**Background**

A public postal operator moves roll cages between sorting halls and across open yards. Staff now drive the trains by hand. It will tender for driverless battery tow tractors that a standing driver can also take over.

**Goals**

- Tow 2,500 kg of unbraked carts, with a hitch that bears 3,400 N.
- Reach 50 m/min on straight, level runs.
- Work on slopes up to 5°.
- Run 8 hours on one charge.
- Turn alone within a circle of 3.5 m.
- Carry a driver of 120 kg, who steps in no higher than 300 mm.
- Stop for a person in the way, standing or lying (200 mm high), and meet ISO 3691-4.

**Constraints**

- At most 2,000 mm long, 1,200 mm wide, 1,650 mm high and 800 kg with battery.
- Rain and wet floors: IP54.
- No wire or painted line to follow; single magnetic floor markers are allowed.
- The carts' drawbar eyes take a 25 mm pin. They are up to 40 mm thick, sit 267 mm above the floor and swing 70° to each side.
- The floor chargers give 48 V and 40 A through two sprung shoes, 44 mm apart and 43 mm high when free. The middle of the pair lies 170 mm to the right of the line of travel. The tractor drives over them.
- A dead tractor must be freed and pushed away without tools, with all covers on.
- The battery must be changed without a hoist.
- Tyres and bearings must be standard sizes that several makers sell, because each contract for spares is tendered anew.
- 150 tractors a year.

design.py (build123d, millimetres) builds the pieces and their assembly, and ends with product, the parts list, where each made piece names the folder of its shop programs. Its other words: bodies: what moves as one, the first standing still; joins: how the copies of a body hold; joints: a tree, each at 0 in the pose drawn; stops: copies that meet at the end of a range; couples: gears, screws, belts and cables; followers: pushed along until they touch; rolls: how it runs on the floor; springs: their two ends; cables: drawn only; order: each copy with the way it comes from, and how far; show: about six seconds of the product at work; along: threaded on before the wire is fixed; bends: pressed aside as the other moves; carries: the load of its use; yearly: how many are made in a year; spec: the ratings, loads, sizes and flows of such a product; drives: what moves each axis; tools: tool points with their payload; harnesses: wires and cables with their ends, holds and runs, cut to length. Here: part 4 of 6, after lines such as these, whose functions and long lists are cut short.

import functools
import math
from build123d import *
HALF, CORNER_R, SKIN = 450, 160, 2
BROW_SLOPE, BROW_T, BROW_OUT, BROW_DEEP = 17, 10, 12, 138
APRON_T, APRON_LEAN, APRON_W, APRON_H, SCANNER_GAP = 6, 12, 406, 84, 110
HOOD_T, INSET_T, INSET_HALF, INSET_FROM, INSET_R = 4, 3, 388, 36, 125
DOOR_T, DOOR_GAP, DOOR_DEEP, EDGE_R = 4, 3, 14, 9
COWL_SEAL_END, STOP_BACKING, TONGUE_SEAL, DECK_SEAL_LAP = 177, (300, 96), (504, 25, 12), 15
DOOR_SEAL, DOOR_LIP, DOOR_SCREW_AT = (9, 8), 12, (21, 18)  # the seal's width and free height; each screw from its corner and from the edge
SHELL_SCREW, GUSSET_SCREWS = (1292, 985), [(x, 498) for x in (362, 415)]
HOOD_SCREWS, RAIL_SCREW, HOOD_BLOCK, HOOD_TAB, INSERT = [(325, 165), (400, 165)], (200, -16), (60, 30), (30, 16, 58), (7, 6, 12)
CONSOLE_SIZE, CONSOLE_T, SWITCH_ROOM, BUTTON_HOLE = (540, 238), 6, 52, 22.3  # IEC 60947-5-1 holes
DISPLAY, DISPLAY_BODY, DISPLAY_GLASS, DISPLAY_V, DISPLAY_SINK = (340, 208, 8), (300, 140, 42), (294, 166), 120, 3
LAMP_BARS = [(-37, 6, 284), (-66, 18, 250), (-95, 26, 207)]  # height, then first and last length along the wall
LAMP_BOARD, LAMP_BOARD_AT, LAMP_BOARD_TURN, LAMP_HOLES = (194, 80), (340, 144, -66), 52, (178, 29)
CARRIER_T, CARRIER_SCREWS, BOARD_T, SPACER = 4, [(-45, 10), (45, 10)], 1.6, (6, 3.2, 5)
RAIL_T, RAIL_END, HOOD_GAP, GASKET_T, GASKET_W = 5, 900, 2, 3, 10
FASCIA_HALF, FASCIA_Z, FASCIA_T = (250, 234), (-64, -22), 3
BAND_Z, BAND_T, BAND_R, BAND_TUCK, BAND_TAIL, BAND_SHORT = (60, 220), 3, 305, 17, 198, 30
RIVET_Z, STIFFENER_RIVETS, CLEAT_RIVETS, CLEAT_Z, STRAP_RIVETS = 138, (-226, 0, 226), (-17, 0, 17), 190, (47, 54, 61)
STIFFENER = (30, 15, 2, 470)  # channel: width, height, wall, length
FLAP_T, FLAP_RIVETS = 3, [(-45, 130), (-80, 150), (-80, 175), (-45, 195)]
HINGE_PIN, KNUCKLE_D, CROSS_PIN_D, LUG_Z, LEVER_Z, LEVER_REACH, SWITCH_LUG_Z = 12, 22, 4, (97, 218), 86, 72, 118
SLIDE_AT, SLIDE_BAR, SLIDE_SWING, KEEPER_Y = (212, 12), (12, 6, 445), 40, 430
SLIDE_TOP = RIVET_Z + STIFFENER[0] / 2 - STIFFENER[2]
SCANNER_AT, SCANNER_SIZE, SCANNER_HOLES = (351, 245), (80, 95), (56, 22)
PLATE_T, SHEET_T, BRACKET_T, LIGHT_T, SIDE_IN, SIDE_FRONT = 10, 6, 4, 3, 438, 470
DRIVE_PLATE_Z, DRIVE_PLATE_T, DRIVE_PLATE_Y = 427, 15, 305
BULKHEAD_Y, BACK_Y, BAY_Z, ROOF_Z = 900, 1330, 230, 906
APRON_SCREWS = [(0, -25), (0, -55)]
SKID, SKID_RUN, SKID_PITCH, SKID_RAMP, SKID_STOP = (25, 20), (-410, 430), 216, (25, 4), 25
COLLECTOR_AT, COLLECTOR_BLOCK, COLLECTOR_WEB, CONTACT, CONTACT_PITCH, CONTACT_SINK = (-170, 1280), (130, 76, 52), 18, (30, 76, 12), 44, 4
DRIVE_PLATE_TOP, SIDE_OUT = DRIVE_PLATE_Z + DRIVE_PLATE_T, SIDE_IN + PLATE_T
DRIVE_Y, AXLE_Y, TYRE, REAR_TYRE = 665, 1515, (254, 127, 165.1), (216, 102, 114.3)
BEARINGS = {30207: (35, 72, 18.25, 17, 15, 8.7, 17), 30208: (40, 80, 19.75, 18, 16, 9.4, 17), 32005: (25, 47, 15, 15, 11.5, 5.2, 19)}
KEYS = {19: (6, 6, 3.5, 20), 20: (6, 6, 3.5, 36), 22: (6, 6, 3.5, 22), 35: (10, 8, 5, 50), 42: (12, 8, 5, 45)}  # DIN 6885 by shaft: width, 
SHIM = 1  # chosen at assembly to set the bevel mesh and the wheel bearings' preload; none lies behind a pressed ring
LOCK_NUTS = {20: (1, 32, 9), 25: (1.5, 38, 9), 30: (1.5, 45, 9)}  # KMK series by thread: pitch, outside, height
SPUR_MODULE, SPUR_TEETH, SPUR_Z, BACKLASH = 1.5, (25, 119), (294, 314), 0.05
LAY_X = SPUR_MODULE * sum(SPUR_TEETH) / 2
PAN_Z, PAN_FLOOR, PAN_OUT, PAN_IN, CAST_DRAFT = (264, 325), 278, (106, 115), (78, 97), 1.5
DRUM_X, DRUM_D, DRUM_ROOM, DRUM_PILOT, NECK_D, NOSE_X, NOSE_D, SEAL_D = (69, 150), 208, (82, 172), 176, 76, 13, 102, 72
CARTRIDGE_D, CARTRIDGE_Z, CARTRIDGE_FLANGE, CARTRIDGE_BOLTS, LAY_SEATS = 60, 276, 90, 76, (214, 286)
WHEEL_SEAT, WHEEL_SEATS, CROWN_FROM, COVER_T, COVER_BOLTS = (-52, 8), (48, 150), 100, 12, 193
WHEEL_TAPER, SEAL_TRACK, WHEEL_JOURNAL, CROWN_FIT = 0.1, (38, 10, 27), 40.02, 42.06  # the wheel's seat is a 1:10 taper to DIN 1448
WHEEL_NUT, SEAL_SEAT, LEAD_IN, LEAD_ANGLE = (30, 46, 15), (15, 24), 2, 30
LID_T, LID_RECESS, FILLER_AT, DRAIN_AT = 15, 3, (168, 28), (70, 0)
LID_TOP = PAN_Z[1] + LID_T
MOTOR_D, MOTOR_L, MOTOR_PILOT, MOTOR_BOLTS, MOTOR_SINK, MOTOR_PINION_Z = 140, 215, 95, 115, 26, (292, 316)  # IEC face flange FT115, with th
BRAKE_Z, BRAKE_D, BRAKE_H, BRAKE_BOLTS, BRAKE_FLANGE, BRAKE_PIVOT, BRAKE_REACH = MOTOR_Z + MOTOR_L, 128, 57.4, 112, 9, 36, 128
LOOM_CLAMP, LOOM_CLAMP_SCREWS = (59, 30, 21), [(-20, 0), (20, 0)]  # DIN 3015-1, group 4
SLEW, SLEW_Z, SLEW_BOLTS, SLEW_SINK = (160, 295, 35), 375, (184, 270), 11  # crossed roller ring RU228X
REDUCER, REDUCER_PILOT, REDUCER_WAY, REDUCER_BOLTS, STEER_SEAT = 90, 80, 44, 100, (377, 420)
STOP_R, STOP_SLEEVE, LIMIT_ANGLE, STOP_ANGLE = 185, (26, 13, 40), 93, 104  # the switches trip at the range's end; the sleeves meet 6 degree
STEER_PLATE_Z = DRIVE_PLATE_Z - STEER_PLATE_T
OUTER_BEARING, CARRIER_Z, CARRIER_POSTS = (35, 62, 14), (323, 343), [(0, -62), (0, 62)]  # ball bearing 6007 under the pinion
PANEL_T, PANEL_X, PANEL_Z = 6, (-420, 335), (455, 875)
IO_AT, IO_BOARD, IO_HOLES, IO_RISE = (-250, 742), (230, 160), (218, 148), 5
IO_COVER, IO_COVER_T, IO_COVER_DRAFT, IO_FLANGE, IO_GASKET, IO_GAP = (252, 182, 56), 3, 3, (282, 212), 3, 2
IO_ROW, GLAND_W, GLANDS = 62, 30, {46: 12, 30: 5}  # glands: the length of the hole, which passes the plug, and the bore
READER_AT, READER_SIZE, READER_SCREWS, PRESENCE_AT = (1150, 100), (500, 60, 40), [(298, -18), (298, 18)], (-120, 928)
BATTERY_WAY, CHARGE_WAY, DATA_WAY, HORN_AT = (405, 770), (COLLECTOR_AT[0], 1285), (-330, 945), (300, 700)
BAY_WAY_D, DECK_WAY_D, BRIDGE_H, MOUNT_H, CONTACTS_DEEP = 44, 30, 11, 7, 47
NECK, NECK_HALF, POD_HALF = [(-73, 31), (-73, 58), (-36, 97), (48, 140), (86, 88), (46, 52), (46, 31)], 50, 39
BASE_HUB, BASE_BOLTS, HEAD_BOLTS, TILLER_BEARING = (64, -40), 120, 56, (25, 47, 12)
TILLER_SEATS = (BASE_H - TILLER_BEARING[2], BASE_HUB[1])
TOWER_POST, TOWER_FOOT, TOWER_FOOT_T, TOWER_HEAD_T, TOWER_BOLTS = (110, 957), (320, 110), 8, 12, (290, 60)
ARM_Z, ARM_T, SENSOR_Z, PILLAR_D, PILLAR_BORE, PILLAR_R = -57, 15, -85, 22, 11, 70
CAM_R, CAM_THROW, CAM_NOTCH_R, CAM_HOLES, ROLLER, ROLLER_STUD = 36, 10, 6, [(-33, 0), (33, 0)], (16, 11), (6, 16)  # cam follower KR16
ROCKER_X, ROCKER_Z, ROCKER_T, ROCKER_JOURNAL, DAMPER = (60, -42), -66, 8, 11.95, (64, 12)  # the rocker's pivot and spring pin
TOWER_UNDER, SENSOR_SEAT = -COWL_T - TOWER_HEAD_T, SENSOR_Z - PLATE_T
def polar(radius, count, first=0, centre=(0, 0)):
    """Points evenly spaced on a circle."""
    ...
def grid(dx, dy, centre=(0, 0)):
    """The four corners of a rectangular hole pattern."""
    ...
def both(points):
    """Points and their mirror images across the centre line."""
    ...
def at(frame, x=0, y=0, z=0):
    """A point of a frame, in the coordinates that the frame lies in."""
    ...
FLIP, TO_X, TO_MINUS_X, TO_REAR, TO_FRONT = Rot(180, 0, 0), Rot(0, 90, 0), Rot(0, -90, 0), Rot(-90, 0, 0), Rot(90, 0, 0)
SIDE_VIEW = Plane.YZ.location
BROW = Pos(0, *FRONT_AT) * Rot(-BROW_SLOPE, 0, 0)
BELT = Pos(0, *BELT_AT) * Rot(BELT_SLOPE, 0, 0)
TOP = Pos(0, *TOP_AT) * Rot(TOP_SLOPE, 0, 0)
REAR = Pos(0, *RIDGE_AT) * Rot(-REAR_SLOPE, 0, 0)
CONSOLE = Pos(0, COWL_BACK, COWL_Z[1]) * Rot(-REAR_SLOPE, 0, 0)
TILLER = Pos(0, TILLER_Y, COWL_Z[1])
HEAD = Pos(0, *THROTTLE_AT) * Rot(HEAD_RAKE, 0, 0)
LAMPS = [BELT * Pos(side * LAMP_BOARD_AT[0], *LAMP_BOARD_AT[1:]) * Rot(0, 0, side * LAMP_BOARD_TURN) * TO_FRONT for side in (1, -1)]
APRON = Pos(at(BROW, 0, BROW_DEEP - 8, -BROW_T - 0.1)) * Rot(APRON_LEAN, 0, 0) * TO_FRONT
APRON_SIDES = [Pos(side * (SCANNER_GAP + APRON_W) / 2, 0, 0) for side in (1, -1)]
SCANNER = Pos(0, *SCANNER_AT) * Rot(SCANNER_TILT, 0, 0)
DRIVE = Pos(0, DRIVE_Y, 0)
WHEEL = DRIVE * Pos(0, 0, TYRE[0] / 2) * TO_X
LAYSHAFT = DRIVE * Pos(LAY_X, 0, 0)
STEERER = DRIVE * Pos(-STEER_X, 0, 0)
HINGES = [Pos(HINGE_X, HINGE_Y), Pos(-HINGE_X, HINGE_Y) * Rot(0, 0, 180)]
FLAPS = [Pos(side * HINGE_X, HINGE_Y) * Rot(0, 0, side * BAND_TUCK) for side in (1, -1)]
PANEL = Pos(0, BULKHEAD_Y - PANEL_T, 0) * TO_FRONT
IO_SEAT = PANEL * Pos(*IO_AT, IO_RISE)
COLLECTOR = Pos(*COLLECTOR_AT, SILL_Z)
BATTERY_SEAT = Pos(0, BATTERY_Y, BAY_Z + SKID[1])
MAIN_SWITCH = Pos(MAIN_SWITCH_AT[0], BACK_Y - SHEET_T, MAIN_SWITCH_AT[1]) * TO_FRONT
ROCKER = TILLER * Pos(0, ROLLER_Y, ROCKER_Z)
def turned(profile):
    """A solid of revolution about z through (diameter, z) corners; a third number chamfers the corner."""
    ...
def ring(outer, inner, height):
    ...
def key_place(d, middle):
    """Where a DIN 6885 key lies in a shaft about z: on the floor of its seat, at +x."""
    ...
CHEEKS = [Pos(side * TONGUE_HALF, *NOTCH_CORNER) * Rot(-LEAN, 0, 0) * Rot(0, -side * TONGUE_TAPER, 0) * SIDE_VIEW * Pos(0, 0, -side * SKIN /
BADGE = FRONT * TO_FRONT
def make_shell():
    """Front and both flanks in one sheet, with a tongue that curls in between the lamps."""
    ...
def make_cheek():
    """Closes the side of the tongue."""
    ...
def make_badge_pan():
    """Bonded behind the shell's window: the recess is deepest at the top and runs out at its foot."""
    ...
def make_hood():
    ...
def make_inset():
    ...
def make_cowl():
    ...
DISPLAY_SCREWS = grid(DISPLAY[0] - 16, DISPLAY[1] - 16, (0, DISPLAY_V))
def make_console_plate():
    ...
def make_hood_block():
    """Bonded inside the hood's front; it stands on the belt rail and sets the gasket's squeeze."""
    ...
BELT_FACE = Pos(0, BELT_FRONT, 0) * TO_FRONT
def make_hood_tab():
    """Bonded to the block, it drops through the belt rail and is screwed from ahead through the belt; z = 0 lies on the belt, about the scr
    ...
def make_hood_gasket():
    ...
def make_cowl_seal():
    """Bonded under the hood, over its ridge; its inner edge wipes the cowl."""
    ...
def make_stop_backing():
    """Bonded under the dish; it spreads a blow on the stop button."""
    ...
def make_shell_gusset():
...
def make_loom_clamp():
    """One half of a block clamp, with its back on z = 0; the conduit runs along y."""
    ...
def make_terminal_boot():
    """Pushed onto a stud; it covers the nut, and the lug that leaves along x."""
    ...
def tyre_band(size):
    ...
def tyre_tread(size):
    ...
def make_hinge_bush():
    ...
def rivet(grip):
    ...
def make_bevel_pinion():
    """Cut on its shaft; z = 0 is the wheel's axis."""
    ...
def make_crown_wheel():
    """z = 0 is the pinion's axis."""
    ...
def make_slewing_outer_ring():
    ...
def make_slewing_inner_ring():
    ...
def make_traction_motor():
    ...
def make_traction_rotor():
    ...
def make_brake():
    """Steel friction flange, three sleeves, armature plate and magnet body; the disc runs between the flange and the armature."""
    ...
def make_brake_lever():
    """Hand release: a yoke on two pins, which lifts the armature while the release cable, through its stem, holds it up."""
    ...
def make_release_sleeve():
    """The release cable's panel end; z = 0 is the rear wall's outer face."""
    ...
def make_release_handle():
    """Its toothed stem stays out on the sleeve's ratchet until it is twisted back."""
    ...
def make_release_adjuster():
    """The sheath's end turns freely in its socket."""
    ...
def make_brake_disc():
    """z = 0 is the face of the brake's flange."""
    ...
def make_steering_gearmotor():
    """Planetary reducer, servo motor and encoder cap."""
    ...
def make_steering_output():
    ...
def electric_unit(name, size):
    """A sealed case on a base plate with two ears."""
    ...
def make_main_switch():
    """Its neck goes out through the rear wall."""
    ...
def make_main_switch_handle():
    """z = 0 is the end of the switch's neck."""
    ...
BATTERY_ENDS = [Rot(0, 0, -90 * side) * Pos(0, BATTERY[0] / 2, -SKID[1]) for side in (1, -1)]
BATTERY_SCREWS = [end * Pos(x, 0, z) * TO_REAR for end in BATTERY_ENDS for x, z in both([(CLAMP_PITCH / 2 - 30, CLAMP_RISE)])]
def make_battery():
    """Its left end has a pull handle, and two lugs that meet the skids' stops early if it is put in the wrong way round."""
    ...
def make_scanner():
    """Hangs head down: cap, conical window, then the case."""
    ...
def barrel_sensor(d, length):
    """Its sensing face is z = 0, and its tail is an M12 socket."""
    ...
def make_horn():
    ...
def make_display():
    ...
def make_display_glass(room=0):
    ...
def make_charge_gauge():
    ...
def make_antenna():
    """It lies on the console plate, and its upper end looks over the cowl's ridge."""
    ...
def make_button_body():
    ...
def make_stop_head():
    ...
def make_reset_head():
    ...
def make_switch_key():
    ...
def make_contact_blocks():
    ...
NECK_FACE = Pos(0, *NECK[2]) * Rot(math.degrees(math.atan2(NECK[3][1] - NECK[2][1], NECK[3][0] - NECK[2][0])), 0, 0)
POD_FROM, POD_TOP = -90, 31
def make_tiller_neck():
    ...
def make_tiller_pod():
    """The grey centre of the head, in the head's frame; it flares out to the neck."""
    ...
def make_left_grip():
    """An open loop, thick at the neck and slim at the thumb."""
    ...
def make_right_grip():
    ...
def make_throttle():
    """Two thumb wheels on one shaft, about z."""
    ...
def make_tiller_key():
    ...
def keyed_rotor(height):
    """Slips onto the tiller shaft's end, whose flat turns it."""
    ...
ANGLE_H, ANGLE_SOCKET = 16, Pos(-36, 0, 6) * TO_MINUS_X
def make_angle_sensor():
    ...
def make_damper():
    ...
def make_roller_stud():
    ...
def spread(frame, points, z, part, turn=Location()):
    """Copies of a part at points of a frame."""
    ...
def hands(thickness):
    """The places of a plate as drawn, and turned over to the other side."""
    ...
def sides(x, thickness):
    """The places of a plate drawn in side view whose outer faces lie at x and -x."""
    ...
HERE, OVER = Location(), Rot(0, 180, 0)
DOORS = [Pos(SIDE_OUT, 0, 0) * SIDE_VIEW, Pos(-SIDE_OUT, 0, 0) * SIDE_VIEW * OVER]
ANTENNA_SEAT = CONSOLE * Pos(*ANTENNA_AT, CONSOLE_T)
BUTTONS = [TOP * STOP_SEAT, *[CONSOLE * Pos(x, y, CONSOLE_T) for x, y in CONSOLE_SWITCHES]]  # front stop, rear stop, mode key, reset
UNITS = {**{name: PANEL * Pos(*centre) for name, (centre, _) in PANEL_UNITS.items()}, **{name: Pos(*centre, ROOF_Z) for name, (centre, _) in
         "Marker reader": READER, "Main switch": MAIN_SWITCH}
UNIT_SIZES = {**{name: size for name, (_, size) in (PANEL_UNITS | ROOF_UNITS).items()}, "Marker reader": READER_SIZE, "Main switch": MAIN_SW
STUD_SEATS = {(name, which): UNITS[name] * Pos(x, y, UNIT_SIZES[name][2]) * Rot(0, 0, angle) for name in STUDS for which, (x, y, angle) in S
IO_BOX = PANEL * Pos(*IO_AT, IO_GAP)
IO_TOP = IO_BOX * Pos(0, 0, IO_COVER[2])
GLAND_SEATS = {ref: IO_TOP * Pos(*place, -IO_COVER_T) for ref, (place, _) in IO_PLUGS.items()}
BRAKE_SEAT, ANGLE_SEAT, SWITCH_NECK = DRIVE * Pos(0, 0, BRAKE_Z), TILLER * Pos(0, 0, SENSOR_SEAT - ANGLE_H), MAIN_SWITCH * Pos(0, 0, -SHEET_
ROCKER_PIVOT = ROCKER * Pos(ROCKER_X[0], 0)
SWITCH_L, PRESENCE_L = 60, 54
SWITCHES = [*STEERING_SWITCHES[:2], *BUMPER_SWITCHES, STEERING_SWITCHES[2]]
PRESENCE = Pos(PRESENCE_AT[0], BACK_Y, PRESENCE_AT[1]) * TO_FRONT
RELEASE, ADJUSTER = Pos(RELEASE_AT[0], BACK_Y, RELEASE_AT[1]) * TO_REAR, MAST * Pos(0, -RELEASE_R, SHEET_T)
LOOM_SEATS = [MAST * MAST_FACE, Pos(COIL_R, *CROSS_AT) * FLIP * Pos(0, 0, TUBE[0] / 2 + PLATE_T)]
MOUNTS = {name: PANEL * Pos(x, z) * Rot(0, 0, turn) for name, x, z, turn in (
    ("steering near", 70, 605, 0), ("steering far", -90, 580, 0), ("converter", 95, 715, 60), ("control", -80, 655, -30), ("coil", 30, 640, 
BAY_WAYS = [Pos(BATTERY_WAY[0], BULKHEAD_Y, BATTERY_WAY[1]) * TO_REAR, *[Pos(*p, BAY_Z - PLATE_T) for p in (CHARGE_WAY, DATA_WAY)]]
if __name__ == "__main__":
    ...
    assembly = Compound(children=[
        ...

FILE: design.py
        WHEEL * make_case_cover(),  # Case cover-1
        WHEEL * Pos(0, 0, O_RING_X) * o_ring(*O_RING),  # Cover seal-1
        *spread(WHEEL, COVER_SCREWS, DRUM_X[1] + COVER_T, cap_screw(6, 25)),  # Cover screw
        WHEEL * Pos(*DRAIN_AT, DRUM_X[1] + COVER_T) * ring(14, 10.2, 1),  # Drain seal-1
        WHEEL * Pos(*DRAIN_AT, DRUM_X[1] + COVER_T + 1) * screw_plug(10, 8),  # Drain plug-1
        WHEEL * make_wheel_shaft(),  # Wheel shaft-1
        *[WHEEL * Pos(0, 0, x) * turn * bearing_cup(30208) for x, turn in zip(CUP_X, (HERE, FLIP))],  # Wheel bearing cup
        *[WHEEL * Pos(0, 0, x) * turn * bearing_cone(30208) for x, turn in zip(CUP_X, (HERE, FLIP))],  # Wheel bearing cone
        WHEEL * Pos(0, 0, CUP_X[0] - SHIM) * ring(79.8, 70, SHIM),  # Wheel shim-1
        WHEEL * Pos(0, 0, DRUM_X[1]) * make_cover_shim(),  # Cover shim-1
        WHEEL * Pos(0, 0, SEAL_SEAT[1] - 7) * shaft_seal(SEAL_TRACK[0], SEAL_D, 7),  # Wheel seal-1
        WHEEL * Pos(0, 0, LAY_X) * make_crown_wheel(),  # Crown wheel-1

        WHEEL * key_place(42, CROWN_KEY) * parallel_key(42),  # Crown key-1
        WHEEL * make_wheel_centre(),  # Wheel centre-1
        WHEEL * key_place(35, WHEEL_KEY) * parallel_key(35),  # Wheel key-1
        WHEEL * Pos(0, 0, WHEEL_SEAT[0]) * FLIP * nut(*WHEEL_NUT),  # Wheel nut-1
        WHEEL * tyre_band(TYRE),  # Drive tyre band-1
        WHEEL * tyre_tread(TYRE),  # Drive tyre-1
        LAYSHAFT * make_cartridge(),  # Cartridge-1
        *spread(LAYSHAFT, CARTRIDGE_SCREWS, CARTRIDGE_Z + 8, cap_screw(6, 16)),  # Cartridge screw
        *[LAYSHAFT * Pos(0, 0, z) * turn * Pos(0, 0, -BEARINGS[32005][2]) * bearing_cup(32005) for z, turn in zip(LAY_SEATS, (FLIP, HERE))],  # Pinion bearing cup
        *[LAYSHAFT * Pos(0, 0, z) * turn * Pos(0, 0, -BEARINGS[32005][2]) * bearing_cone(32005) for z, turn in zip(LAY_SEATS, (FLIP, HERE))],  # Pinion bearing cone
        LAYSHAFT * Pos(0, 0, TYRE[0] / 2) * make_bevel_pinion(),  # Bevel pinion-1
        LAYSHAFT * Pos(0, 0, CARTRIDGE_Z) * make_cartridge_shim(),  # Cartridge shim-1
        LAYSHAFT * Pos(0, 0, LAY_SEATS[0] + BEARINGS[32005][3]) * make_pinion_spacer(),  # Pinion spacer-1
        LAYSHAFT * make_spur_wheel(),  # Spur wheel-1
        LAYSHAFT * key_place(22, SPUR_KEY) * parallel_key(22),  # Spur key-1
        LAYSHAFT * Pos(0, 0, SPUR_Z[1]) * lock_nut(20),  # Pinion nut-1
        DRIVE * Pos(0, 0, PAN_Z[1]) * make_case_lid(),  # Case lid-1
        *spread(DRIVE, LID_DOWELS, PAN_Z[1] - 10, dowel(5, 20)),  # Lid dowel
        *spread(DRIVE, LID_SCREWS, LID_TOP, cap_screw(8, 30)),  # Lid screw
        DRIVE * Pos(*FILLER_AT, LID_TOP) * screw_plug(16, 12),  # Filler plug-1
        DRIVE * make_traction_motor(),  # Traction motor-1
        DRIVE * make_traction_rotor(),  # Traction rotor-1
        *spread(DRIVE, polar(MOTOR_BOLTS / 2, 4, 45), BRAKE_Z - MOTOR_SINK, cap_screw(8, 200)),  # Motor screw
        DRIVE * make_motor_pinion(),  # Motor pinion-1
        *[DRIVE * key_place(19, z) * parallel_key(19) for z in (MOTOR_KEY, BRAKE_KEY)],  # Motor key
        *[place * Pos(0, 0, z) * FLIP * ring(24, 6.6, 2) for place, z in ((DRIVE, MOTOR_PINION_Z[0]), (STEERER, STEER_SEAT[0]))],  # End washer
        *[place * Pos(0, 0, z - 2) * FLIP * cap_screw(6, 16) for place, z in ((DRIVE, MOTOR_PINION_Z[0]), (STEERER, STEER_SEAT[0]))],  # End screw
        BRAKE_SEAT * make_brake(),  # Brake-1
        BRAKE_SEAT * Pos(0, 0, BRAKE_PIVOT) * make_brake_lever(),  # Brake lever-1
        BRAKE_SEAT * Pos(0, 0, BRAKE_FLANGE) * make_brake_disc(),  # Brake disc-1
        MAST * make_cable_mast(),  # Cable mast-1
        *spread(MAST, polar(BRAKE_BOLTS / 2, 3, 90), SHEET_T, cap_screw(6, 75)),  # Brake screw
        *[seat * half * make_loom_clamp() for seat in LOOM_SEATS for half in hands(2 * LOOM_CLAMP[2])],  # Loom clamp
        *[s for seat in LOOM_SEATS for s in spread(seat, LOOM_CLAMP_SCREWS, 2 * LOOM_CLAMP[2], cap_screw(6, 50))],  # Loom clamp screw
        ADJUSTER * make_release_adjuster(),  # Release adjuster-1
        RELEASE * make_release_sleeve(),  # Release sleeve-1
        RELEASE * make_release_handle(),  # Release handle-1
        RELEASE * Pos(0, 0, -SHEET_T - 4) * nut(12, 17, 4),  # Release nut-1
        # Steering
        DRIVE * make_ring_gear(),  # Ring gear-1
        DRIVE * Pos(0, 0, SLEW_Z) * make_slewing_outer_ring(),  # Slewing outer ring-1
        DRIVE * Pos(0, 0, SLEW_Z) * make_slewing_inner_ring(),  # Slewing inner ring-1
        *spread(DRIVE, RING_SCREWS, SLEW_Z + SLEW[2] - SLEW_SINK, cap_screw(10, 70)),  # Ring screw
        *spread(DRIVE, COLUMN_SCREWS, SLEW_Z + SLEW[2] - SLEW_SINK, cap_screw(10, 90)),  # Column screw
        *spread(DRIVE, FLANGE_SCREWS, SLEW_Z + SLEW_SINK, cap_screw(10, 35), FLIP),  # Flange screw
        DRIVE * Pos(0, 0, STEER_PLATE_Z) * make_steering_plate(),  # Steering plate-1
        *spread(DRIVE, ACCESS_HOLES, DRIVE_PLATE_Z, make_access_plug()),  # Access plug
        *spread(DRIVE, DRIVE_DOWELS, STEER_PLATE_Z + 2, dowel(8, 30)),  # Drive dowel
        *spread(DRIVE, DRIVE_SCREWS, STEER_PLATE_Z, cap_screw(12, 35), FLIP),  # Drive screw
        STEERER * Pos(0, 0, DRIVE_PLATE_Z) * make_steering_gearmotor(),  # Steering gearmotor-1
        STEERER * Pos(0, 0, DRIVE_PLATE_Z) * make_steering_output(),  # Steering output-1
        *spread(STEERER, polar(REDUCER_BOLTS / 2, 4, 45), DRIVE_PLATE_Z + 10, cap_screw(6, 25)),  # Reducer screw
        STEERER * make_steering_pinion(),  # Steering pinion-1
        STEERER * key_place(20, STEER_KEY) * parallel_key(20),  # Steering key-1
        STEERER * Pos(0, 0, PINION_JOURNAL[1] + 1) * make_carrier_outer_ring(),  # Carrier bearing outer ring-1
        STEERER * Pos(0, 0, PINION_JOURNAL[1] + 1) * ball_row(OUTER_BEARING[0]),  # Carrier bearing inner ring-1
        STEERER * Pos(0, 0, CARRIER_Z[0]) * make_pinion_carrier(),  # Pinion carrier-1
        *spread(STEERER, CARRIER_POSTS, CARRIER_Z[1], make_carrier_post()),  # Carrier post
        *spread(STEERER, CARRIER_POSTS, CARRIER_Z[0], cap_screw(12, 100), FLIP),  # Post screw
        *spread(DRIVE, [STRAIGHT], LID_TOP, make_stop_sleeve()) + spread(DRIVE, STOPS, STEER_PLATE_Z, make_stop_sleeve(), FLIP),  # Stop sleeve
        *spread(DRIVE, [STRAIGHT], LID_TOP + STOP_SLEEVE[2], hex_bolt(12, 55)) + spread(DRIVE, STOPS, STEER_PLATE_Z - STOP_SLEEVE[2], hex_bolt(12, 55), FLIP),  # Stop screw
        *[place * Pos(0, 0, face) * barrel_sensor(12, SWITCH_L) for place, face, _, _ in SWITCHES[:2]],  # Proximity switch
        *[place * Pos(0, 0, face) * barrel_sensor(12, SWITCH_L) for place, face, _, _ in SWITCHES[2:]],  # Safety switch
        *[place * Pos(0, 0, z) * nut(12, 17, 4) for place, _, under, over in SWITCHES for z in (over, under - 4)],  # Switch nut
        # Bumper and scanner
        *[hinge * Pos(0, 0, z) * turn * make_hinge_bush() for hinge in HINGES for z, turn in ((LUG_Z[0] + PLATE_T, HERE), (LUG_Z[1], FLIP))],  # Hinge bush
        *[flap * make_hinge_knuckle() for flap in FLAPS],  # Hinge knuckle
        *[flap * Pos(-FLAP_T / 2, 0, 0) * SIDE_VIEW * make_hinge_flap() for flap in FLAPS],  # Hinge flap
        *[flap * make_hinge_pin() for flap in FLAPS],  # Hinge pin
        *[flap * CROSS_PIN * Pos(0, 0, -KNUCKLE_D / 2) * ring(CROSS_PIN_D, 2.4, KNUCKLE_D) for flap in FLAPS],  # Cross pin
        *[hinge * Pos(0, 0, LEVER_Z) * make_bumper_lever() for hinge in HINGES],  # Bumper lever
        HERE * make_bumper_band(),  # Bumper band-1
        Pos(0, BAND_T, RIVET_Z) * TO_X * make_bumper_stiffener(),  # Bumper stiffener-1
        Pos(0, BAND_T, CLEAT_Z) * make_stay_cleat(),  # Stay cleat-1
        *spread(HERE, both([SLIDE_AT]), SLIDE_TOP - SLIDE_BAR[1], make_slide_bar()),  # Slide bar
        *spread(HERE, both([SLIDE_AT]), SLIDE_TOP + STIFFENER[2], rivet(SLIDE_BAR[1] + STIFFENER[2])),  # Slide rivet
        *[place * make_corner_strap() for place in STRAPS],  # Corner strap
        *[place * rivet(BAND_T + SKIN) for place in FRONT_RIVETS],  # Front rivet
        *[place * rivet(BAND_T + FLAP_T) for place in END_RIVETS],  # End rivet
        HERE * make_scanner_hanger(),  # Scanner hanger-1
        *spread(HERE, HANGER_SCREWS, DRIVE_PLATE_Z - LIGHT_T, cap_screw(6, 16), FLIP),  # Hanger screw
        SCANNER * make_scanner(),  # Scanner-1
        *spread(SCANNER_BACK, grid(*SCANNER_HOLES), LIGHT_T, cap_screw(5, 10)),  # Scanner screw
        # Battery and charging
        *[place * make_battery_skid() for place in SKIDS],  # Battery skid
        *[s for place in SKIDS for s in spread(place, SKID_SCREWS, SKID[1], countersunk_screw(5, 30))],  # Skid screw
        BATTERY_SEAT * make_battery(),  # Battery-1
        *[BATTERY_SEAT * end * make_battery_clamp() for end in BATTERY_ENDS],  # Battery clamp
        *spread(HERE, CLAMP_SCREWS, BAY_Z + BRACKET_T, cap_screw(8, 16)),  # Clamp screw
        *[BATTERY_SEAT * place * Pos(0, 0, BRACKET_T) * cap_screw(8, 16) for place in BATTERY_SCREWS],  # Battery screw
        COLLECTOR * make_collector_block(),  # Collector block-1
        *spread(COLLECTOR, CONTACTS, CONTACT_SINK - COLLECTOR_BLOCK[2] - CONTACT[2], make_charging_contact()),  # Charging contact
        *spread(COLLECTOR, CONTACTS, 0, make_contact_sleeve(), FLIP),  # Contact sleeve
        *spread(COLLECTOR, CONTACTS, 0, ring(24, 8.4, 2)),  # Contact washer
        *spread(COLLECTOR, CONTACTS, 2, hex_bolt(8, 60)),  # Contact bolt
        *spread(COLLECTOR, COLLECTOR_SCREWS, -COLLECTOR_WEB, ring(12, 6.4, 1.6), FLIP),  # Collector washer
        *spread(COLLECTOR, COLLECTOR_SCREWS, -COLLECTOR_WEB - 1.6, cap_screw(6, 25), FLIP),  # Collector screw
        # Controls
        PANEL * Pos(0, 0, -PANEL_T) * make_control_panel(),  # Control panel-1
        *spread(PANEL, PANEL_SCREWS, 0, cap_screw(6, 16)),  # Panel screw
        UNITS["Fuse box"] * electric_unit("Fuse box", UNIT_SIZES["Fuse box"]),  # Fuse box-1
        UNITS["Contactor"] * electric_unit("Contactor", UNIT_SIZES["Contactor"]),  # Contactor-1
        UNITS["Traction inverter"] * electric_unit("Traction inverter", UNIT_SIZES["Traction inverter"]),  # Traction inverter-1
        UNITS["Converter"] * electric_unit("Converter", UNIT_SIZES["Converter"]),  # Converter-1
        UNITS["Steering drive"] * electric_unit("Steering drive", UNIT_SIZES["Steering drive"]),  # Steering drive-1
        UNITS["Computer"] * electric_unit("Computer", UNIT_SIZES["Computer"]),  # Computer-1
        UNITS["Inertial unit"] * electric_unit("Inertial unit", UNIT_SIZES["Inertial unit"]),  # Inertial unit-1
        UNITS["Marker reader"] * electric_unit("Marker reader", UNIT_SIZES["Marker reader"]),  # Marker reader-1
        *[place * make_reader_bracket() for place in READER_SIDES],  # Reader bracket
        *[s for place in READER_SIDES for s in spread(place, READER_SCREWS, BAY_Z - PLATE_T - SHEET_T, cap_screw(6, 14), FLIP)],  # Reader screw
        MAIN_SWITCH * make_main_switch(),  # Main switch-1
        SWITCH_NECK * make_main_switch_handle(),  # Main switch handle-1
        *[place * make_terminal_boot() for place in STUD_SEATS.values()],  # Terminal boot
        *[s for name, place in UNITS.items() for s in spread(place, unit_holes(UNIT_SIZES[name]), 5, cap_screw(5, 10))],  # Unit screw
        *spread(IO_SEAT, IO_SCREWS, -IO_RISE, ring(*SPACER)),  # Board spacer
        IO_SEAT * make_io_board(),  # IO board-1
        *spread(IO_SEAT, IO_SCREWS, BOARD_T, cap_screw(3, 12)),  # Board screw
        IO_BOX * Pos(0, 0, -IO_GASKET) * make_io_gasket(),  # IO gasket-1
        IO_BOX * make_io_cover(),  # IO cover-1
        *spread(IO_BOX, IO_COVER_SCREWS, IO_COVER_T, button_screw(4, 10)),  # IO cover screw
        *[GLAND_SEATS[ref] * make_large_gland() for ref in IO_GLANDS[max(GLANDS)]],  # Large gland
        *[GLAND_SEATS[ref] * grommet(GLAND_W, IO_COVER_T, GLANDS[GLAND_W]) for ref in IO_GLANDS[GLAND_W]],  # Small gland
        *spread(IO_TOP, IO_LID_SCREWS, 0, make_io_lid_nut()),  # IO lid nut
        IO_TOP * Pos(0, 0, IO_GAP - IO_GASKET) * make_io_lid_gasket(),  # IO lid gasket-1
        IO_TOP * Pos(0, 0, IO_GAP) * make_io_lid(),  # IO lid-1
        *spread(IO_TOP, IO_LID_SCREWS, IO_GAP + LIGHT_T, button_screw(4, 12)),  # IO lid screw
        *[place * make_tie_mount() for place in MOUNTS.values()],  # Tie mount
        *[place * grommet(BAY_WAY_D, PLATE_T, 16) for place in BAY_WAYS[:2]],  # Power grommet
        BAY_WAYS[2] * grommet(BAY_WAY_D, PLATE_T, 6),  # Data grommet-1
        Pos(*DATA_WAY, ROOF_Z - SHEET_T) * grommet(BAY_WAY_D, SHEET_T, 12),  # Roof grommet-1
        *spread(HERE, DECK_WAYS, DRIVE_PLATE_Z, grommet(DECK_WAY_D, DRIVE_PLATE_T, 6)),  # Deck grommet
        Pos(*HORN_AT, DRIVE_PLATE_TOP) * make_horn(),  # Horn-1
        Pos(*HORN_AT, DRIVE_PLATE_TOP + 3) * cap_screw(6, 16),  # Horn screw-1
        PRESENCE * Pos(0, 0, -8) * barrel_sensor(18, PRESENCE_L),  # Presence sensor-1
        *[PRESENCE * Pos(0, 0, z) * nut(18, 24, 4) for z in (SHEET_T, -4)],  # Presence nut
        # Lamps
        *[lamp * make_lamp_carrier() for lamp in LAMPS],  # Lamp carrier
        *[BELT * Pos(0, 0, LAMP_BARS[0][0]) * turn * make_upper_light_bar() for turn in (HERE, OVER)],  # Upper light bar
        *[BELT * Pos(0, 0, LAMP_BARS[1][0]) * turn * make_middle_light_bar() for turn in (HERE, OVER)],  # Middle light bar
        *[BELT * Pos(0, 0, LAMP_BARS[2][0]) * turn * make_lower_light_bar() for turn in (HERE, OVER)],  # Lower light bar
        *[s for lamp in LAMPS for s in spread(lamp, grid(*LAMP_HOLES), BOARD_T, ring(*SPACER))],  # Lamp spacer
        *[lamp * make_lamp_board() for lamp in LAMPS],  # Lamp board
        *[s for lamp in LAMPS for s in spread(lamp, grid(*LAMP_HOLES), 0, cap_screw(3, 10), FLIP)],  # Lamp screw
        *[s for lamp in LAMPS for s in spread(lamp * CARRIER_TOP, CARRIER_SCREWS, RAIL_T, button_screw(4, 10))],  # Carrier screw
        BELT * make_left_lens(),  # Left lens-1
        BELT * make_right_lens(),  # Right lens-1
        BELT * BELT_FACE * make_belt_fascia(),  # Belt fascia-1
        BELT * Pos(0, 0, FASCIA_Z[0] - 1 - TONGUE_SEAL[2]) * make_tongue_seal(),  # Tongue seal-1
        BELT * GAUGE_SEAT * make_charge_gauge(),  # Charge gauge-1
        BELT * GAUGE_SEAT * gauge_bar(0),  # Low gauge bar-1
        BELT * GAUGE_SEAT * gauge_bar(1),  # Half gauge bar-1
        BELT * GAUGE_SEAT * gauge_bar(2),  # Full gauge bar-1
        # Covers
        HERE * make_shell(),  # Shell-1
        *[place * make_cheek() for place in CHEEKS],  # Cheek
        *[Pos(0, 0, DRIVE_PLATE_TOP) * place * make_shell_gusset() for place in hands(SHEET_T)],  # Shell gusset
        BADGE * Pos(0, 0, -SKIN) * make_badge_pan(),  # Badge pan-1
        *spread(HERE, both(GUSSET_SCREWS), DRIVE_PLATE_Z, cap_screw(6, 25), FLIP),  # Gusset screw
        Pos(0, 0, DRIVE_PLATE_Z - SKIN) * make_deck_seal(),  # Deck seal-1
        *[Pos(side * HALF, *SHELL_SCREW) * Rot(0, side * 90, 0) * button_screw(6, 10) for side in (1, -1)],  # Shell screw
        BROW * Pos(0, 0, -BROW_T) * make_brow(),  # Brow-1
        *[side * APRON * make_apron() for side in APRON_SIDES],  # Apron
        *[s for side in APRON_SIDES for s in spread(side * APRON, APRON_SCREWS, APRON_T, countersunk_screw(6, 12))],  # Apron screw
        DOORS[0] * make_left_door(),  # Left door-1
        DOORS[1] * make_right_door(),  # Right door-1
        *[place * make_door_seal() for place in sides(SIDE_OUT - DOOR_T, DOOR_SEAL[1])],  # Door seal
        *[door * Pos(side * y, z, -PLATE_T) * ring(10, 5.3, PLATE_T - DOOR_T) for door, side in zip(DOORS, (1, -1)) for y, z in DOOR_SCREWS],  # Door spacer
        *[door * Pos(side * y, z) * countersunk_screw(5, 16) for door, side in zip(DOORS, (1, -1)) for y, z in DOOR_SCREWS],  # Door screw
        BELT * Pos(0, 0, -HOOD_GAP) * make_hood_gasket(),  # Hood gasket-1
        BELT * make_hood(),  # Hood-1
        TOP * make_inset(),  # Inset-1
        BUTTONS[0] * Pos(0, 0, -INSET_T - SKIN) * make_stop_backing(),  # Stop backing-1
        HERE * make_cowl_seal(),  # Cowl seal-1
        *spread(BELT, both([(RAIL_SCREW[0], 0)]), 0, make_hood_block()),  # Hood block
        *spread(BELT * BELT_FACE, both([RAIL_SCREW]), -SKIN, make_hood_tab()),  # Hood tab
        *spread(BELT * BELT_FACE, both([RAIL_SCREW]), -SKIN, make_hood_insert()),  # Hood insert
        *spread(BELT * BELT_FACE, both([RAIL_SCREW]), 0, button_screw(6, 12)),  # Rail screw
        *spread(REAR, both(HOOD_SCREWS), 0, ring(18, 6.4, 1.6)),  # Hood washer
        *spread(REAR, both(HOOD_SCREWS), 1.6, button_screw(6, 12)),  # Hood screw
        # Tower, cowl and console
        Pos(0, TOWER_POST[1], ROOF_Z) * make_tower_foot(),  # Tower foot-1
        *spread(HERE, both([TOWER_POST]), ROOF_Z + TOWER_FOOT_T, make_tower_post()),  # Tower post
        TILLER * Pos(0, 0, TOWER_UNDER) * make_tower_head(),  # Tower head-1
        *spread(Pos(0, TOWER_POST[1]), grid(*TOWER_BOLTS), ROOF_Z - SHEET_T, cap_screw(6, 14), FLIP),  # Tower screw
        HERE * make_cowl(),  # Cowl-1
        CONSOLE * make_console_plate(),  # Console plate-1
        CONSOLE * Pos(0, 0, CONSOLE_T) * make_display(),  # Display-1
        CONSOLE * Pos(0, 0, CONSOLE_T) * make_display_glass(),  # Display glass-1
        *spread(CONSOLE, DISPLAY_SCREWS, CONSOLE_T + DISPLAY[2] - DISPLAY_SINK, button_screw(4, 10)),  # Display screw
        *[place * make_button_body() for place in BUTTONS[:2]],  # Stop body
        *[place * make_stop_head() for place in BUTTONS[:2]],  # Stop head
        *[place * make_contact_blocks() for place in BUTTONS[:2]],  # Stop contacts
        BUTTONS[2] * make_button_body(),  # Key switch-1
        BUTTONS[2] * make_switch_key(),  # Mode key-1
        BUTTONS[2] * make_contact_blocks(),  # Key contacts-1
        BUTTONS[3] * make_button_body(),  # Reset body-1
        BUTTONS[3] * make_reset_head(),  # Reset head-1
        BUTTONS[3] * make_contact_blocks(),  # Reset contacts-1
        *[place * Pos(0, 0, -t - 6) * ring(29, 22, 6) for place, t in zip(BUTTONS, (INSET_T + SKIN, *[CONSOLE_T] * 3))],  # Button nut
        ANTENNA_SEAT * make_antenna(),  # Antenna-1

        ANTENNA_SEAT * Pos(0, 0, -CONSOLE_T - 4) * nut(12, 17, 4),  # Antenna nut-1
        # Tiller
        TILLER * make_tiller_base(),  # Tiller base-1
        *spread(TILLER, polar(BASE_BOLTS / 2, 4, 45), TOWER_UNDER, cap_screw(8, 30), FLIP),  # Base screw
        *[TILLER * Pos(0, 0, z) * ring(TILLER_BEARING[1], 32.4, TILLER_BEARING[2]) for z in TILLER_SEATS],  # Tiller bearing outer ring
        *[TILLER * Pos(0, 0, z) * ring(32, TILLER_BEARING[0], TILLER_BEARING[2]) for z in TILLER_SEATS],  # Tiller bearing inner ring
        TILLER * make_tiller_shaft(),  # Tiller shaft-1
        TILLER * Pos(0, 0, ARM_Z + ARM_T) * ring(32, 25.2, 2),  # Tiller shim-1
        TILLER * Pos(0, 0, ARM_Z) * make_tiller_arm(),  # Tiller arm-1
        *[TILLER * Pos(*p, SPRING_Z) * turn * make_spring_pin() for p, turn in zip(SPRING_PINS, (HERE, FLIP))],  # Spring pin
        TILLER * Pos(0, 0, ARM_Z) * FLIP * lock_nut(25),  # Tiller nut-1
        *spread(TILLER, PILLARS, SENSOR_Z, make_tiller_pillar()),  # Tiller pillar
        TILLER * Pos(SPRING_FROM) * TO_REAR * make_centring_spring(),  # Centring spring-1
        ROCKER * make_centring_rocker(),  # Centring rocker-1
        ROCKER * Pos(0, 0, ROCKER_T) * make_roller_stud(),  # Roller stud-1
        ROCKER * Pos(0, 0, ROCKER_T + 0.6) * ring(ROLLER[0], 9.05, ROLLER[1]),  # Cam roller-1
        ROCKER * FLIP * nut(6, 10, 5.2),  # Roller nut-1
        ROCKER_PIVOT * make_rocker_post(),  # Rocker post-1
        ROCKER_PIVOT * FLIP * make_hinge_bush(),  # Rocker bush-1
        ROCKER_PIVOT * Pos(0, 0, POST_TOP) * ring(18, 6.4, 1.6),  # Rocker washer-1
        ROCKER_PIVOT * Pos(0, 0, POST_TOP + 1.6) * cap_screw(6, 35),  # Rocker screw-1
        TILLER * Pos(0, 0, SENSOR_Z) * make_damper(),  # Damper-1
        TILLER * Pos(0, 0, SENSOR_Z) * keyed_rotor(DAMPER[1]),  # Damper rotor-1
        *spread(TILLER, DAMPER_SCREWS, SENSOR_Z + SKIN, button_screw(4, 10)),  # Damper screw
        TILLER * Pos(0, 0, SENSOR_SEAT) * make_sensor_plate(),  # Sensor plate-1
        *spread(TILLER, PILLARS, SENSOR_SEAT, cap_screw(10, 90), FLIP),  # Pillar screw
        ANGLE_SEAT * make_angle_sensor(),  # Angle sensor-1
        ANGLE_SEAT * keyed_rotor(ANGLE_H),  # Angle rotor-1
        *spread(TILLER, SENSOR_SCREWS, SENSOR_SEAT - 6, cap_screw(4, 12), FLIP),  # Sensor screw
        TILLER * make_tiller_neck(),  # Tiller neck-1
        *spread(TILLER, polar(HEAD_BOLTS / 2, 3), NECK[0][1], countersunk_screw(8, 20), FLIP),  # Head screw
        TILLER * HEAD * make_tiller_pod(),  # Tiller pod-1
        TILLER * HEAD * make_left_grip(),  # Left grip-1
        TILLER * HEAD * make_right_grip(),  # Right grip-1
        TILLER * HEAD * TO_X * make_throttle(),  # Throttle-1
        *spread(TILLER * HEAD, [(0, 37 - 32 * k) for k in range(4)], POD_TOP, make_tiller_key()),  # Tiller key
        TILLER * NECK_FACE * Pos(-16, 44) * turned([(0, 0), (27, 0), (27, 5, 2), (0, 5)]),  # Horn button-1
    ])


# ---------------------------------------------------------------- pieces

YELLOW, DARK, BLACK, ZINCED = "#ffcc2a paint", "#3a3a3c paint", "#1d1d1f paint", "zinc steel"
S235, DC01, C45, ALUMINIUM = "mild steel S235", "steel DC01", "steel C45", "aluminium 6061-T6"
GEAR_STEEL, TOUGH_STEEL = "case-hardening steel 16MnCr5", "alloy steel 42CrMo4"


def made(material, finish, *names, **more):
    return {name: {"folder": name.lower().replace(" ", "_"), "material": material, "finish": finish, **more} for name in names}


def bought(what, *names, **more):
    return {name: {"bought": what, **more} for name in names}


def unit(what, name, material, finish, grams, threads=None):
    return bought(what, name, material=material, finish=finish, grams=grams, **({"threads": threads} if threads else {}))


def threads(d, pitch, start, end, points=((0, 0),), frame=HERE, male=False):
    return [{"male": male, "d": d, "pitch": pitch, "from": at(frame, x, y, start), "to": at(frame, x, y, end)} for x, y in points]


def taper_bearing(size, name, cup_grams, cone_grams):
    what = "taper roller bearing {}, {} x {} x {}".format(size, *BEARINGS[size][:3])
    return unit(what, f"{name} cup", "bearing steel 100Cr6", "ground steel", cup_grams) | unit(what, f"{name} cone", "bearing steel 100Cr6", "ground steel", cone_grams)


def slotted_nut(d, name, grams):
    pitch, _, height = LOCK_NUTS[d]
    return unit(f"slotted nut with locking insert KMK{d // 5}, M{d}x{pitch}", name, "steel", ZINCED, grams, threads(d, pitch, 0, height))


def key(d, name):
    width, height, _, length = KEYS[d]
    return unit(f"parallel key DIN6885 A {width} x {height} x {length}, steel C45", name, C45, "steel", round(0.0075 * width * height * length))


MOTOR = "brushless traction motor 48 V 2 kW 2000 rpm with encoder, oil-tight flange FT115 with through-holes"
BRAKE = "spring-applied motor brake 16 N m, coil 24 V 30 W, keyed hub 19, with steel friction flange, hand release and its monitoring microswitch, IP54"
RELEASE_CABLE = "Bowden pull cable with ratchet T-handle, twist to release, panel thread M12x1"
BEVEL_SET = "bevel gear set, module 2.5, 11:66, case-hardened and lapped"
GEARMOTOR = "servo gearmotor 48 V 400 W 3000 rpm with absolute encoder and planetary reducer 50:1"
SLEWING_RING = "sealed crossed roller slewing bearing RU228X, 160 x 295 x 35"
STOP = "emergency stop button 22 mm, 40 mm head, twist release, 2 NC"
KEY_SWITCH = "mode key switch 22 mm, automatic, off and manual, 2 NO, IP66"
TILLER_HEAD = "industrial truck tiller head 24 V, CAN, with throttle, four keys and horn button, IP65"
ANGLE_SENSOR = "hollow-shaft Hall angle sensor 5 V, two channels, bore 20 with flat, M8 socket, IP67"
RESET = "push button 22 mm, blue, 2 NO, IP66"
ISOLATOR = "two-pole battery isolator switch 48 V 250 A, lockable, IP67"
VISCOUS_DAMPER = "hollow-shaft viscous rotary damper, 1.5 N m at 20 rpm both ways, bore 20 with flat"
CAM_FOLLOWER = "sealed cam follower KR16, stud M6"
BEARING_6007 = "deep groove ball bearing 6007-2RS, 35 x 62 x 14"
MONITOR = "panel-mount touch monitor 13.3 inch, 24 V 15 W, IP65"
CHARGE_GAUGE = "three-segment LED indicator 24 V 1 W, IO-Link, self-adhesive, IP67"
DRIVE_TYRE, LOAD_TYRE = "press-on polyurethane tyre 254 x 127 x 165.1", "press-on rubber tyre 216 x 102 x 114.3"

PIECES = {
    **made(S235, DARK, "Bulkhead", "Side plate", "Drive plate", "Bay floor", "Bay roof", "Rear wall", "Axle beam", "Tail plate", "Platform", "Sill", "Front post",
           "Cross tube", "Door frame", "Tie bridge", "Switch lug", "Collector shelf", "Tower foot", "Tower post", "Tower head", "Case lid", "Steering plate"),
    **made(S235, BLACK, "Nose wall", "Nose deck", "Belt rail", "Apron bracket", "Hinge lug", "Hinge knuckle", "Hinge flap", "Brow", "Apron", "Scanner hanger"),
    **made(DC01, "#29292b paint", "Belt", "Left lamp ledge", "Right lamp ledge"),
    **made(DC01, YELLOW, "Shell", "Cheek"), **made(S235, YELLOW, "Shell gusset"), **made("ABS", YELLOW, "Hood", "Cowl", "Badge pan"),
    **made("ABS", "#2b2b2d paint", "Inset"), **made("ABS", DARK, "Left door", "Right door"), **made("ABS", "black plastic", "Hood block"),
    **made(S235, ZINCED, "Hitch plate", "Hitch jaw", "Battery clamp", "Cable mast", "Stop sleeve", "Hinge pin", "Bumper lever", "Stay cleat", "Corner strap",
           "Tiller pillar", "Sensor plate", "Hub cap", "Lamp carrier"),
    **made("ABS V0", "grey plastic", "IO cover"),
    **made(C45, "blackened steel", "Stub axle", "Rear hub", "Cartridge", "Case cover", "Ring gear", "Tiller shaft", "Tiller arm"),
    **made(TOUGH_STEEL, "steel", "Wheel shaft"), **made(TOUGH_STEEL, "blackened steel", "Wheel centre"), **made(TOUGH_STEEL, ZINCED, "Hitch pin"),
    **made(GEAR_STEEL, "steel", "Spur wheel", "Motor pinion", "Steering pinion"),
    **made("ductile iron", "#4a4f55 paint", "Gear case"),
    **made(ALUMINIUM, "aluminium", "Control panel", "Console plate", "Stop backing"), **made(ALUMINIUM, DARK, "Tiller base"),
    **made("aluminium 6063-T6", "aluminium", "Bumper stiffener"),
    **made("PC", "#414143 plastic", "Bumper band"), **made("acetal (POM)", "white plastic", "Battery skid", "Collector block"),
    **made("copper", "copper", "Charging contact", "Contact sleeve"),
    **made("acrylic", "#14902f plastic", "Left lens", "Right lens"), **made("acrylic", "#8cf03c plastic", "Upper light bar", "Middle light bar", "Lower light bar"),
    **made("rubber EPDM", "black rubber", "Mat", "Cowl seal", "Antistatic strap"), **made("foam", "black rubber", "Hood gasket", "Door seal"),
    **made("spring steel", "steel", "Centring spring"), **made("FR4", "green plastic", "IO board", "Lamp board"),
    **made(S235, DARK, "Battery guide", "Clamp pad"), **made(S235, BLACK, "Slide keeper"), **made("aluminium 7075-T6", BLACK, "Slide bar"),
    **made("aluminium 5052-H32", "aluminium", "Reader bracket", "IO lid"), **made(DC01, "steel", "Cartridge shim", "Cover shim"), **made(C45, "steel", "Pinion spacer"),
    **made(S235, ZINCED, "Pinion carrier", "Carrier post", "Centring rocker", "Rocker post"),
    **made("ABS", "black plastic", "Hood tab"), **made("acrylic", "#38383a plastic", "Belt fascia"),
    **made("rubber EPDM", "black rubber", "Deck seal"), **made("foam", "black rubber", "IO gasket", "IO lid gasket", "Tongue seal"),

    **bought("ISO4762 M3x10", "Lamp screw"), **bought("ISO4762 M3x12", "Board screw"), **bought("ISO4762 M4x12", "Sensor screw"),
    **bought("ISO4762 M5x10", "Unit screw", "Scanner screw"),
    **bought("ISO4762 M6x16", "Cartridge screw", "End screw", "Hanger screw", "Panel screw", "Horn screw"), **bought("ISO4762 M6x25", "Cover screw", "Reducer screw"),
    **bought("ISO4762 M6x25", "Gusset screw", "Collector screw"), **bought("ISO4762 M6x35", "Rocker screw"), **bought("ISO4032 M6", "Roller nut"),
    **bought("ISO4762 M6x75", "Brake screw"), **bought("ISO4762 M6x14", "Tower screw", "Reader screw"),
    **bought("ISO4762 M8x16", "Clamp screw", "Battery screw"),
    **bought("ISO4762 M8x200", "Motor screw"), **bought("ISO4762 M8x30", "Lid screw", "Base screw"), **bought("ISO4762 M10x70", "Ring screw"),
    **bought("ISO4762 M10x35", "Flange screw"), **bought("ISO4762 M10x90", "Column screw", "Pillar screw"),
    **bought("ISO4762 M12x35", "Axle screw", "Drive screw"), **bought("ISO4762 M12x100", "Post screw"),
    **bought("ISO4017 M12x55", "Stop screw"), **bought("ISO4017 M16x35", "Hitch bolt"), **bought("ISO4017 M8x60", "Contact bolt", material="brass", finish="brass"),
    **bought("ISO7089 M16", "Hitch washer"), **bought("ISO7089 M6", "Collector washer"),
    **unit("large washer 6.4 x 18 x 1.6", "Hood washer", "steel", BLACK, 2.8),
    **bought("large washer 6.4 x 18 x 1.6", "Strap washer", "Rocker washer", material="steel", finish=ZINCED, grams=2.8),
    **unit("large washer 8.4 x 24 x 2", "Contact washer", "brass", "brass", 6.7),
    **bought("ISO7380 M4x10", "Carrier screw", "Display screw", "IO cover screw", "Damper screw"), **bought("ISO7380 M4x12", "IO lid screw"),
    **unit("knurled rivet nut M4 with spacer head 8 x 2, for hole 6", "IO lid nut", "aluminium", "aluminium", 0.6, threads(4, 0.7, IO_GAP, -8)),
    **unit("half of a block clamp DIN3015-1, group 4, for conduit 28.5", "Loom clamp", "PA6", "black plastic", 22), **bought("ISO4762 M6x50", "Loom clamp screw"),
    **bought("ISO7380 M6x12", "Hood screw", "Rail screw", finish=BLACK), **bought("ISO7380 M6x10", "Shell screw", finish=YELLOW),
    **bought("ISO7380 M6x16", "Strap screw"), **bought("ISO10642 M6x12", "Apron screw", finish=BLACK),
    **bought("ISO10642 M5x16", "Door screw", finish=DARK), **bought("ISO10642 M5x30", "Skid screw"), **bought("ISO10642 M8x20", "Head screw"),
    **bought("RIVET 4x5", "Front rivet", finish=DARK), **bought("RIVET 4x6", "End rivet", finish=DARK), **bought("RIVET 4x8", "Slide rivet", finish=DARK),
    **bought("ISO2338 8x30", "Drive dowel"), **bought("ISO2338 5x20", "Lid dowel"), **bought("INSERT M6x12", "Hood insert"),
    **bought("ORING 172x2.5", "Cover seal", material="rubber NBR"), **bought("BEARING 6005", "Tiller bearing outer ring", "Tiller bearing inner ring"),
    **taper_bearing(30207, "Hub bearing", 106, 214), **taper_bearing(30208, "Wheel bearing", 140, 280), **taper_bearing(32005, "Pinion bearing", 38, 72),
    **slotted_nut(30, "Hub nut", 55), **slotted_nut(25, "Tiller nut", 38), **slotted_nut(20, "Pinion nut", 30),
    **unit("thin all-metal self-locking nut M30x1.5, 46 across flats, class 05", "Wheel nut", "steel", ZINCED, 130, threads(WHEEL_NUT[0], 1.5, 0, WHEEL_NUT[2])),
    **unit(BEARING_6007, "Carrier bearing outer ring", "bearing steel 100Cr6", "ground steel", 100),
    **unit(BEARING_6007, "Carrier bearing inner ring", "bearing steel 100Cr6", "ground steel", 55),
    **unit(CAM_FOLLOWER, "Roller stud", "bearing steel 100Cr6", "ground steel", 10, threads(6, 1, -ROLLER_STUD[1], -7, male=True)),
    **unit(CAM_FOLLOWER, "Cam roller", "bearing steel 100Cr6", "ground steel", 9),
    **key(42, "Crown key"), **key(35, "Wheel key"), **key(22, "Spur key"), **key(20, "Steering key"), **key(19, "Motor key"),
    **unit("rotary shaft seal 50 x 72 x 8, type AS, nbr", "Hub seal", "rubber NBR", "black rubber", 25),
    **unit("rotary shaft seal 38 x 72 x 7, type AS, nbr", "Wheel seal", "rubber NBR", "black rubber", 26),
    **unit("screw plug DIN908 M10x1, steel, hexagon socket 5", "Drain plug", "steel", ZINCED, 7, threads(10, 1, 0, -8, male=True)),
    **unit("sealing ring DIN7603 A 10 x 14 x 1, copper", "Drain seal", "copper", "copper", 0.7),
    **unit("bearing shim ring 70 x 80 x 1", "Wheel shim", "steel", "steel", 9), **unit("hardened thrust washer 30 x 47 x 3", "Hub washer", "steel", "ground steel", 24),
    **unit("ribbed rubber blanking plug for hole 22", "Access plug", "rubber EPDM", "black rubber", 2.6),
    **unit("breather plug M16x1.5", "Filler plug", "steel", ZINCED, 22, threads(16, 1.5, 0, -12, male=True)),
    **unit("shaft end washer 6.6 x 24 x 2", "End washer", "steel", ZINCED, 6), **unit("support washer 25 x 32 x 2", "Tiller shim", "steel", "steel", 5),
    **unit("spring pin ISO8752 4 x 22", "Cross pin", "spring steel", "blackened steel", 1.4),
    **bought("R-clip 4 mm, for 14 to 20 mm pin, DIN11024, zinc-plated", "Hitch clip", material="spring steel", finish=ZINCED, grams=18, flexible=True),
    **unit("grooved pin with neck DIN1469 C 6 x 25", "Spring pin", "steel", "steel", 5),
    **bought("flanged plain bush 12 x 14 x 9, flange 20, plastic", "Hinge bush", "Rocker bush", material="acetal", finish="black plastic", grams=1),
    **unit("ABS spacer 10 x 5.3 x 6", "Door spacer", "ABS", "black plastic", 0.4),
    **unit("insulating rubber boot for stud M6", "Terminal boot", "rubber EPDM", "black rubber", 5),
    **unit("slit multi-cable sealing grommet IP54, oval hole 46 x 30, wall 3, bundle 12 to 15", "Large gland", "rubber EPDM", "black rubber", 20),
    **unit("slit multi-cable sealing grommet IP54, hole 30, wall 3, bundle 5 to 8", "Small gland", "rubber EPDM", "black rubber", 10),
    **bought("nylon spacer 6 x 3.2 x 5", "Board spacer", "Lamp spacer", material="PA6", finish="white plastic", grams=0.2),
    **unit("slit rubber grommet, hole 44, plate 10, bore 16", "Power grommet", "rubber EPDM", "black rubber", 30),
    **unit("slit rubber grommet, hole 44, plate 10, bore 6", "Data grommet", "rubber EPDM", "black rubber", 33),
    **unit("slit rubber grommet, hole 44, plate 6, bore 12", "Roof grommet", "rubber EPDM", "black rubber", 25),
    **unit("slit rubber grommet, hole 30, plate 15, bore 6", "Deck grommet", "rubber EPDM", "black rubber", 20),
    **unit("self-adhesive cable tie mount 25 x 25", "Tie mount", "PA6", "black plastic", 2),
    **bought("sensor nut M12x1, 17 across flats", "Switch nut", "Antenna nut", "Release nut", material="brass", finish="chrome", grams=4, threads=threads(12, 1, 0, 4)),
    **unit("sensor nut M18x1, 24 across flats", "Presence nut", "brass", "chrome", 8, threads(18, 1, 0, 4)),
    **unit("fixing ring M22x1.5 for panel switches", "Button nut", "PA6", "grey plastic", 4, threads(22, 1.5, 0, 6)),

    **unit(DRIVE_TYRE, "Drive tyre band", "steel", DARK, 3200), **unit(DRIVE_TYRE, "Drive tyre", "polyurethane rubber", "black rubber", 3800),
    **unit(LOAD_TYRE, "Rear tyre band", "steel", DARK, 1800), **unit(LOAD_TYRE, "Rear tyre", "rubber NR", "black rubber", 2700),
    **unit(BEVEL_SET, "Bevel pinion", GEAR_STEEL, "steel", 460, threads(20, 1, SPUR_Z[1] - TYRE[0] / 2 + 9.5, SPUR_Z[1] - TYRE[0] / 2 - 1, male=True)),
    **unit(BEVEL_SET, "Crown wheel", GEAR_STEEL, "steel", 2650),
    **unit(MOTOR, "Traction motor", "aluminium", BLACK, 11500, threads(6, 1, BRAKE_Z, BRAKE_Z - 16, polar(BRAKE_BOLTS / 2, 3, 90))),
    **unit(MOTOR, "Traction rotor", "steel", "steel", 5300), **unit(BRAKE, "Brake", "steel", ZINCED, 3200), **unit(BRAKE, "Brake disc", "steel", "blackened steel", 300),
    **unit(BRAKE, "Brake lever", "steel", ZINCED, 170),
    **unit(RELEASE_CABLE, "Release sleeve", "steel", ZINCED, 35, threads(12, 1, 0, -16, male=True)), **unit(RELEASE_CABLE, "Release handle", "zinc", BLACK, 120),
    **unit("Bowden cable adjuster M6", "Release adjuster", "brass", "chrome", 11, threads(6, 1, 0, -SHEET_T, male=True)),
    **unit(SLEWING_RING, "Slewing outer ring", "bearing steel", "ground steel", 6550), **unit(SLEWING_RING, "Slewing inner ring", "bearing steel", "ground steel", 4850),
    **unit(GEARMOTOR, "Steering gearmotor", "aluminium", BLACK, 4900),
    **unit(GEARMOTOR, "Steering output", "steel", "steel", 430, threads(6, 1, STEER_SEAT[0] - DRIVE_PLATE_Z + 0.5, STEER_SEAT[0] - DRIVE_PLATE_Z + 17)),
    **unit("LiFePO4 battery pack 48 V 160 Ah with management board, fuse, thermistors and switched charge port, IP65", "Battery", "steel", "#27435f paint", 86000,
           [t for place in BATTERY_SCREWS for t in threads(8, 1.25, 0, -15, frame=place)]),
    **unit("sealed fuse box 58 V with minus bar, fuses 80 A, 15 A and 10 A, IP67", "Fuse box", "PA6-GF30 V0", "black plastic", 600),
    **unit("sealed two-pole DC contactor 48 V 125 A with mirror contact and precharge resistors, coil 24 V 10 W, IP67", "Contactor", "PA6-GF30 V0", "black plastic", 700),
    **unit("traction inverter 48 V, 60 A, 150 A peak, CAN, safe torque off and safe creep speed, IP65", "Traction inverter", "aluminium", "aluminium", 2200),
    **unit("isolated DC converter 48 V to 24 V 300 W, IP67", "Converter", "aluminium", "aluminium", 900),
    **unit("servo drive 48 V, 12 A, 30 A peak, CAN, safe torque off, IP65", "Steering drive", "aluminium", "#30507a paint", 900),
    **unit("fanless vehicle computer 24 V 25 W with CAN and WLAN, IP65", "Computer", "aluminium", "aluminium", 2400),
    **unit("inertial measuring unit 24 V 1 W, IP67", "Inertial unit", "aluminium", "#d8661c paint", 180),
    **unit("magnetic floor marker sensor bar, measuring width 440, 24 V 3 W, IP67", "Marker reader", "PBT-GF30", "black plastic", 1400),
    **unit(ISOLATOR, "Main switch", "PA6-GF30 V0", "black plastic", 550), **unit(ISOLATOR, "Main switch handle", "PA6", "#e0281e plastic", 40),
    **unit("safety laser scanner 24 V 6 W, 270 degrees, switched 5 m fields, warning output, two OSSD, IP65", "Scanner", "aluminium", "#252527 plastic", 800,
           threads(5, 0.8, 0, -10, grid(*SCANNER_HOLES), SCANNER_MOUNT)),
    **unit("inductive proximity switch M12x1, 24 V PNP, range 4, M12 socket", "Proximity switch", "brass", "chrome", 30, threads(12, 1, 0, SWITCH_L - 10, male=True)),
    **unit("self-testing inductive safety proximity switch M12x1, 24 V, two OSSD, range 4, M12 socket", "Safety switch", "brass", "chrome", 30,
           threads(12, 1, 0, SWITCH_L - 10, male=True)),
    **unit("diffuse photoelectric sensor M18x1, 24 V PNP, range 400, M12 socket", "Presence sensor", "brass", "black plastic", 50,
           threads(18, 1, 0, PRESENCE_L - 10, male=True)),
    **unit(CHARGE_GAUGE, "Charge gauge", "PC", "black plastic", 35), **unit(CHARGE_GAUGE, "Low gauge bar", "PC", "#e0281e plastic", 0.5),
    **unit(CHARGE_GAUGE, "Half gauge bar", "PC", "#b4e03c plastic", 0.7), **unit(CHARGE_GAUGE, "Full gauge bar", "PC", "#3030e0 plastic", 0.9),
    **unit("disc horn 24 V 1 A", "Horn", "steel", BLACK, 250),
    **unit("WLAN low-profile bar antenna, stud M12x1, on a self-adhesive sealing pad", "Antenna", "ASA", "#e4e4e4 plastic", 110, threads(12, 1, 0, -16, male=True)),
    **unit(MONITOR, "Display", "aluminium", BLACK, 2200), **unit(MONITOR, "Display glass", "glass", "#101820 plastic", 245),
    **unit(STOP, "Stop body", "PA6", "#e0281e plastic", 14, threads(22, 1.5, -13, -0.5, male=True)), **unit(STOP, "Stop head", "PA6", "#e0281e plastic", 14),
    **unit(STOP, "Stop contacts", "PA6", "grey plastic", 28),
    **unit(KEY_SWITCH, "Key switch", "zinc", "chrome", 45, threads(22, 1.5, -13, -0.5, male=True)), **unit(KEY_SWITCH, "Mode key", "brass", "chrome", 20),
    **unit(KEY_SWITCH, "Key contacts", "PA6", "grey plastic", 28),
    **unit(RESET, "Reset body", "zinc", "chrome", 45, threads(22, 1.5, -13, -0.5, male=True)), **unit(RESET, "Reset head", "PA6", "#1e50c8 plastic", 1),
    **unit(RESET, "Reset contacts", "PA6", "grey plastic", 28),
    **unit(VISCOUS_DAMPER, "Damper", "steel", ZINCED, 110), **unit(VISCOUS_DAMPER, "Damper rotor", "PA6-GF30", "black plastic", 9),
    **unit(ANGLE_SENSOR, "Angle sensor", "PBT-GF30", "black plastic", 35), **unit(ANGLE_SENSOR, "Angle rotor", "PBT-GF30", "grey plastic", 10),
    **unit(TILLER_HEAD, "Tiller neck", "PA6-GF30", "#48484a plastic", 600, threads(8, 1.25, NECK[0][1] + 8, NECK[0][1] + 24, polar(HEAD_BOLTS / 2, 3))),
    **unit(TILLER_HEAD, "Tiller pod", "PA6-GF30", "#858587 plastic", 400), **unit(TILLER_HEAD, "Throttle", "PA6", "#e0281e plastic", 70),
    **bought(TILLER_HEAD, "Left grip", "Right grip", material="PA6-GF30", finish="#29292b plastic", grams=330),
    **bought(TILLER_HEAD, "Tiller key", "Horn button", material="PC", finish="white plastic", grams=3),
}
PIECES["Traction rotor"]["threads"] = threads(6, 1, MOTOR_PINION_Z[0] + 0.5, MOTOR_PINION_Z[0] + 17)


# ---------------------------------------------------------------- bodies, joins and joints

def copies(name, last, first=1, step=1):
    return [f"{name}-{n}" for n in range(first, last + 1, step)]


def nth(n, *names):
    return [f"{name}-{n}" for name in names]


def share(n, name, count):
    """The nth lot of count copies."""
    return copies(name, n * count, (n - 1) * count + 1)


def joined(kind, first, *others):
    return [[other, first, kind] for other in others]
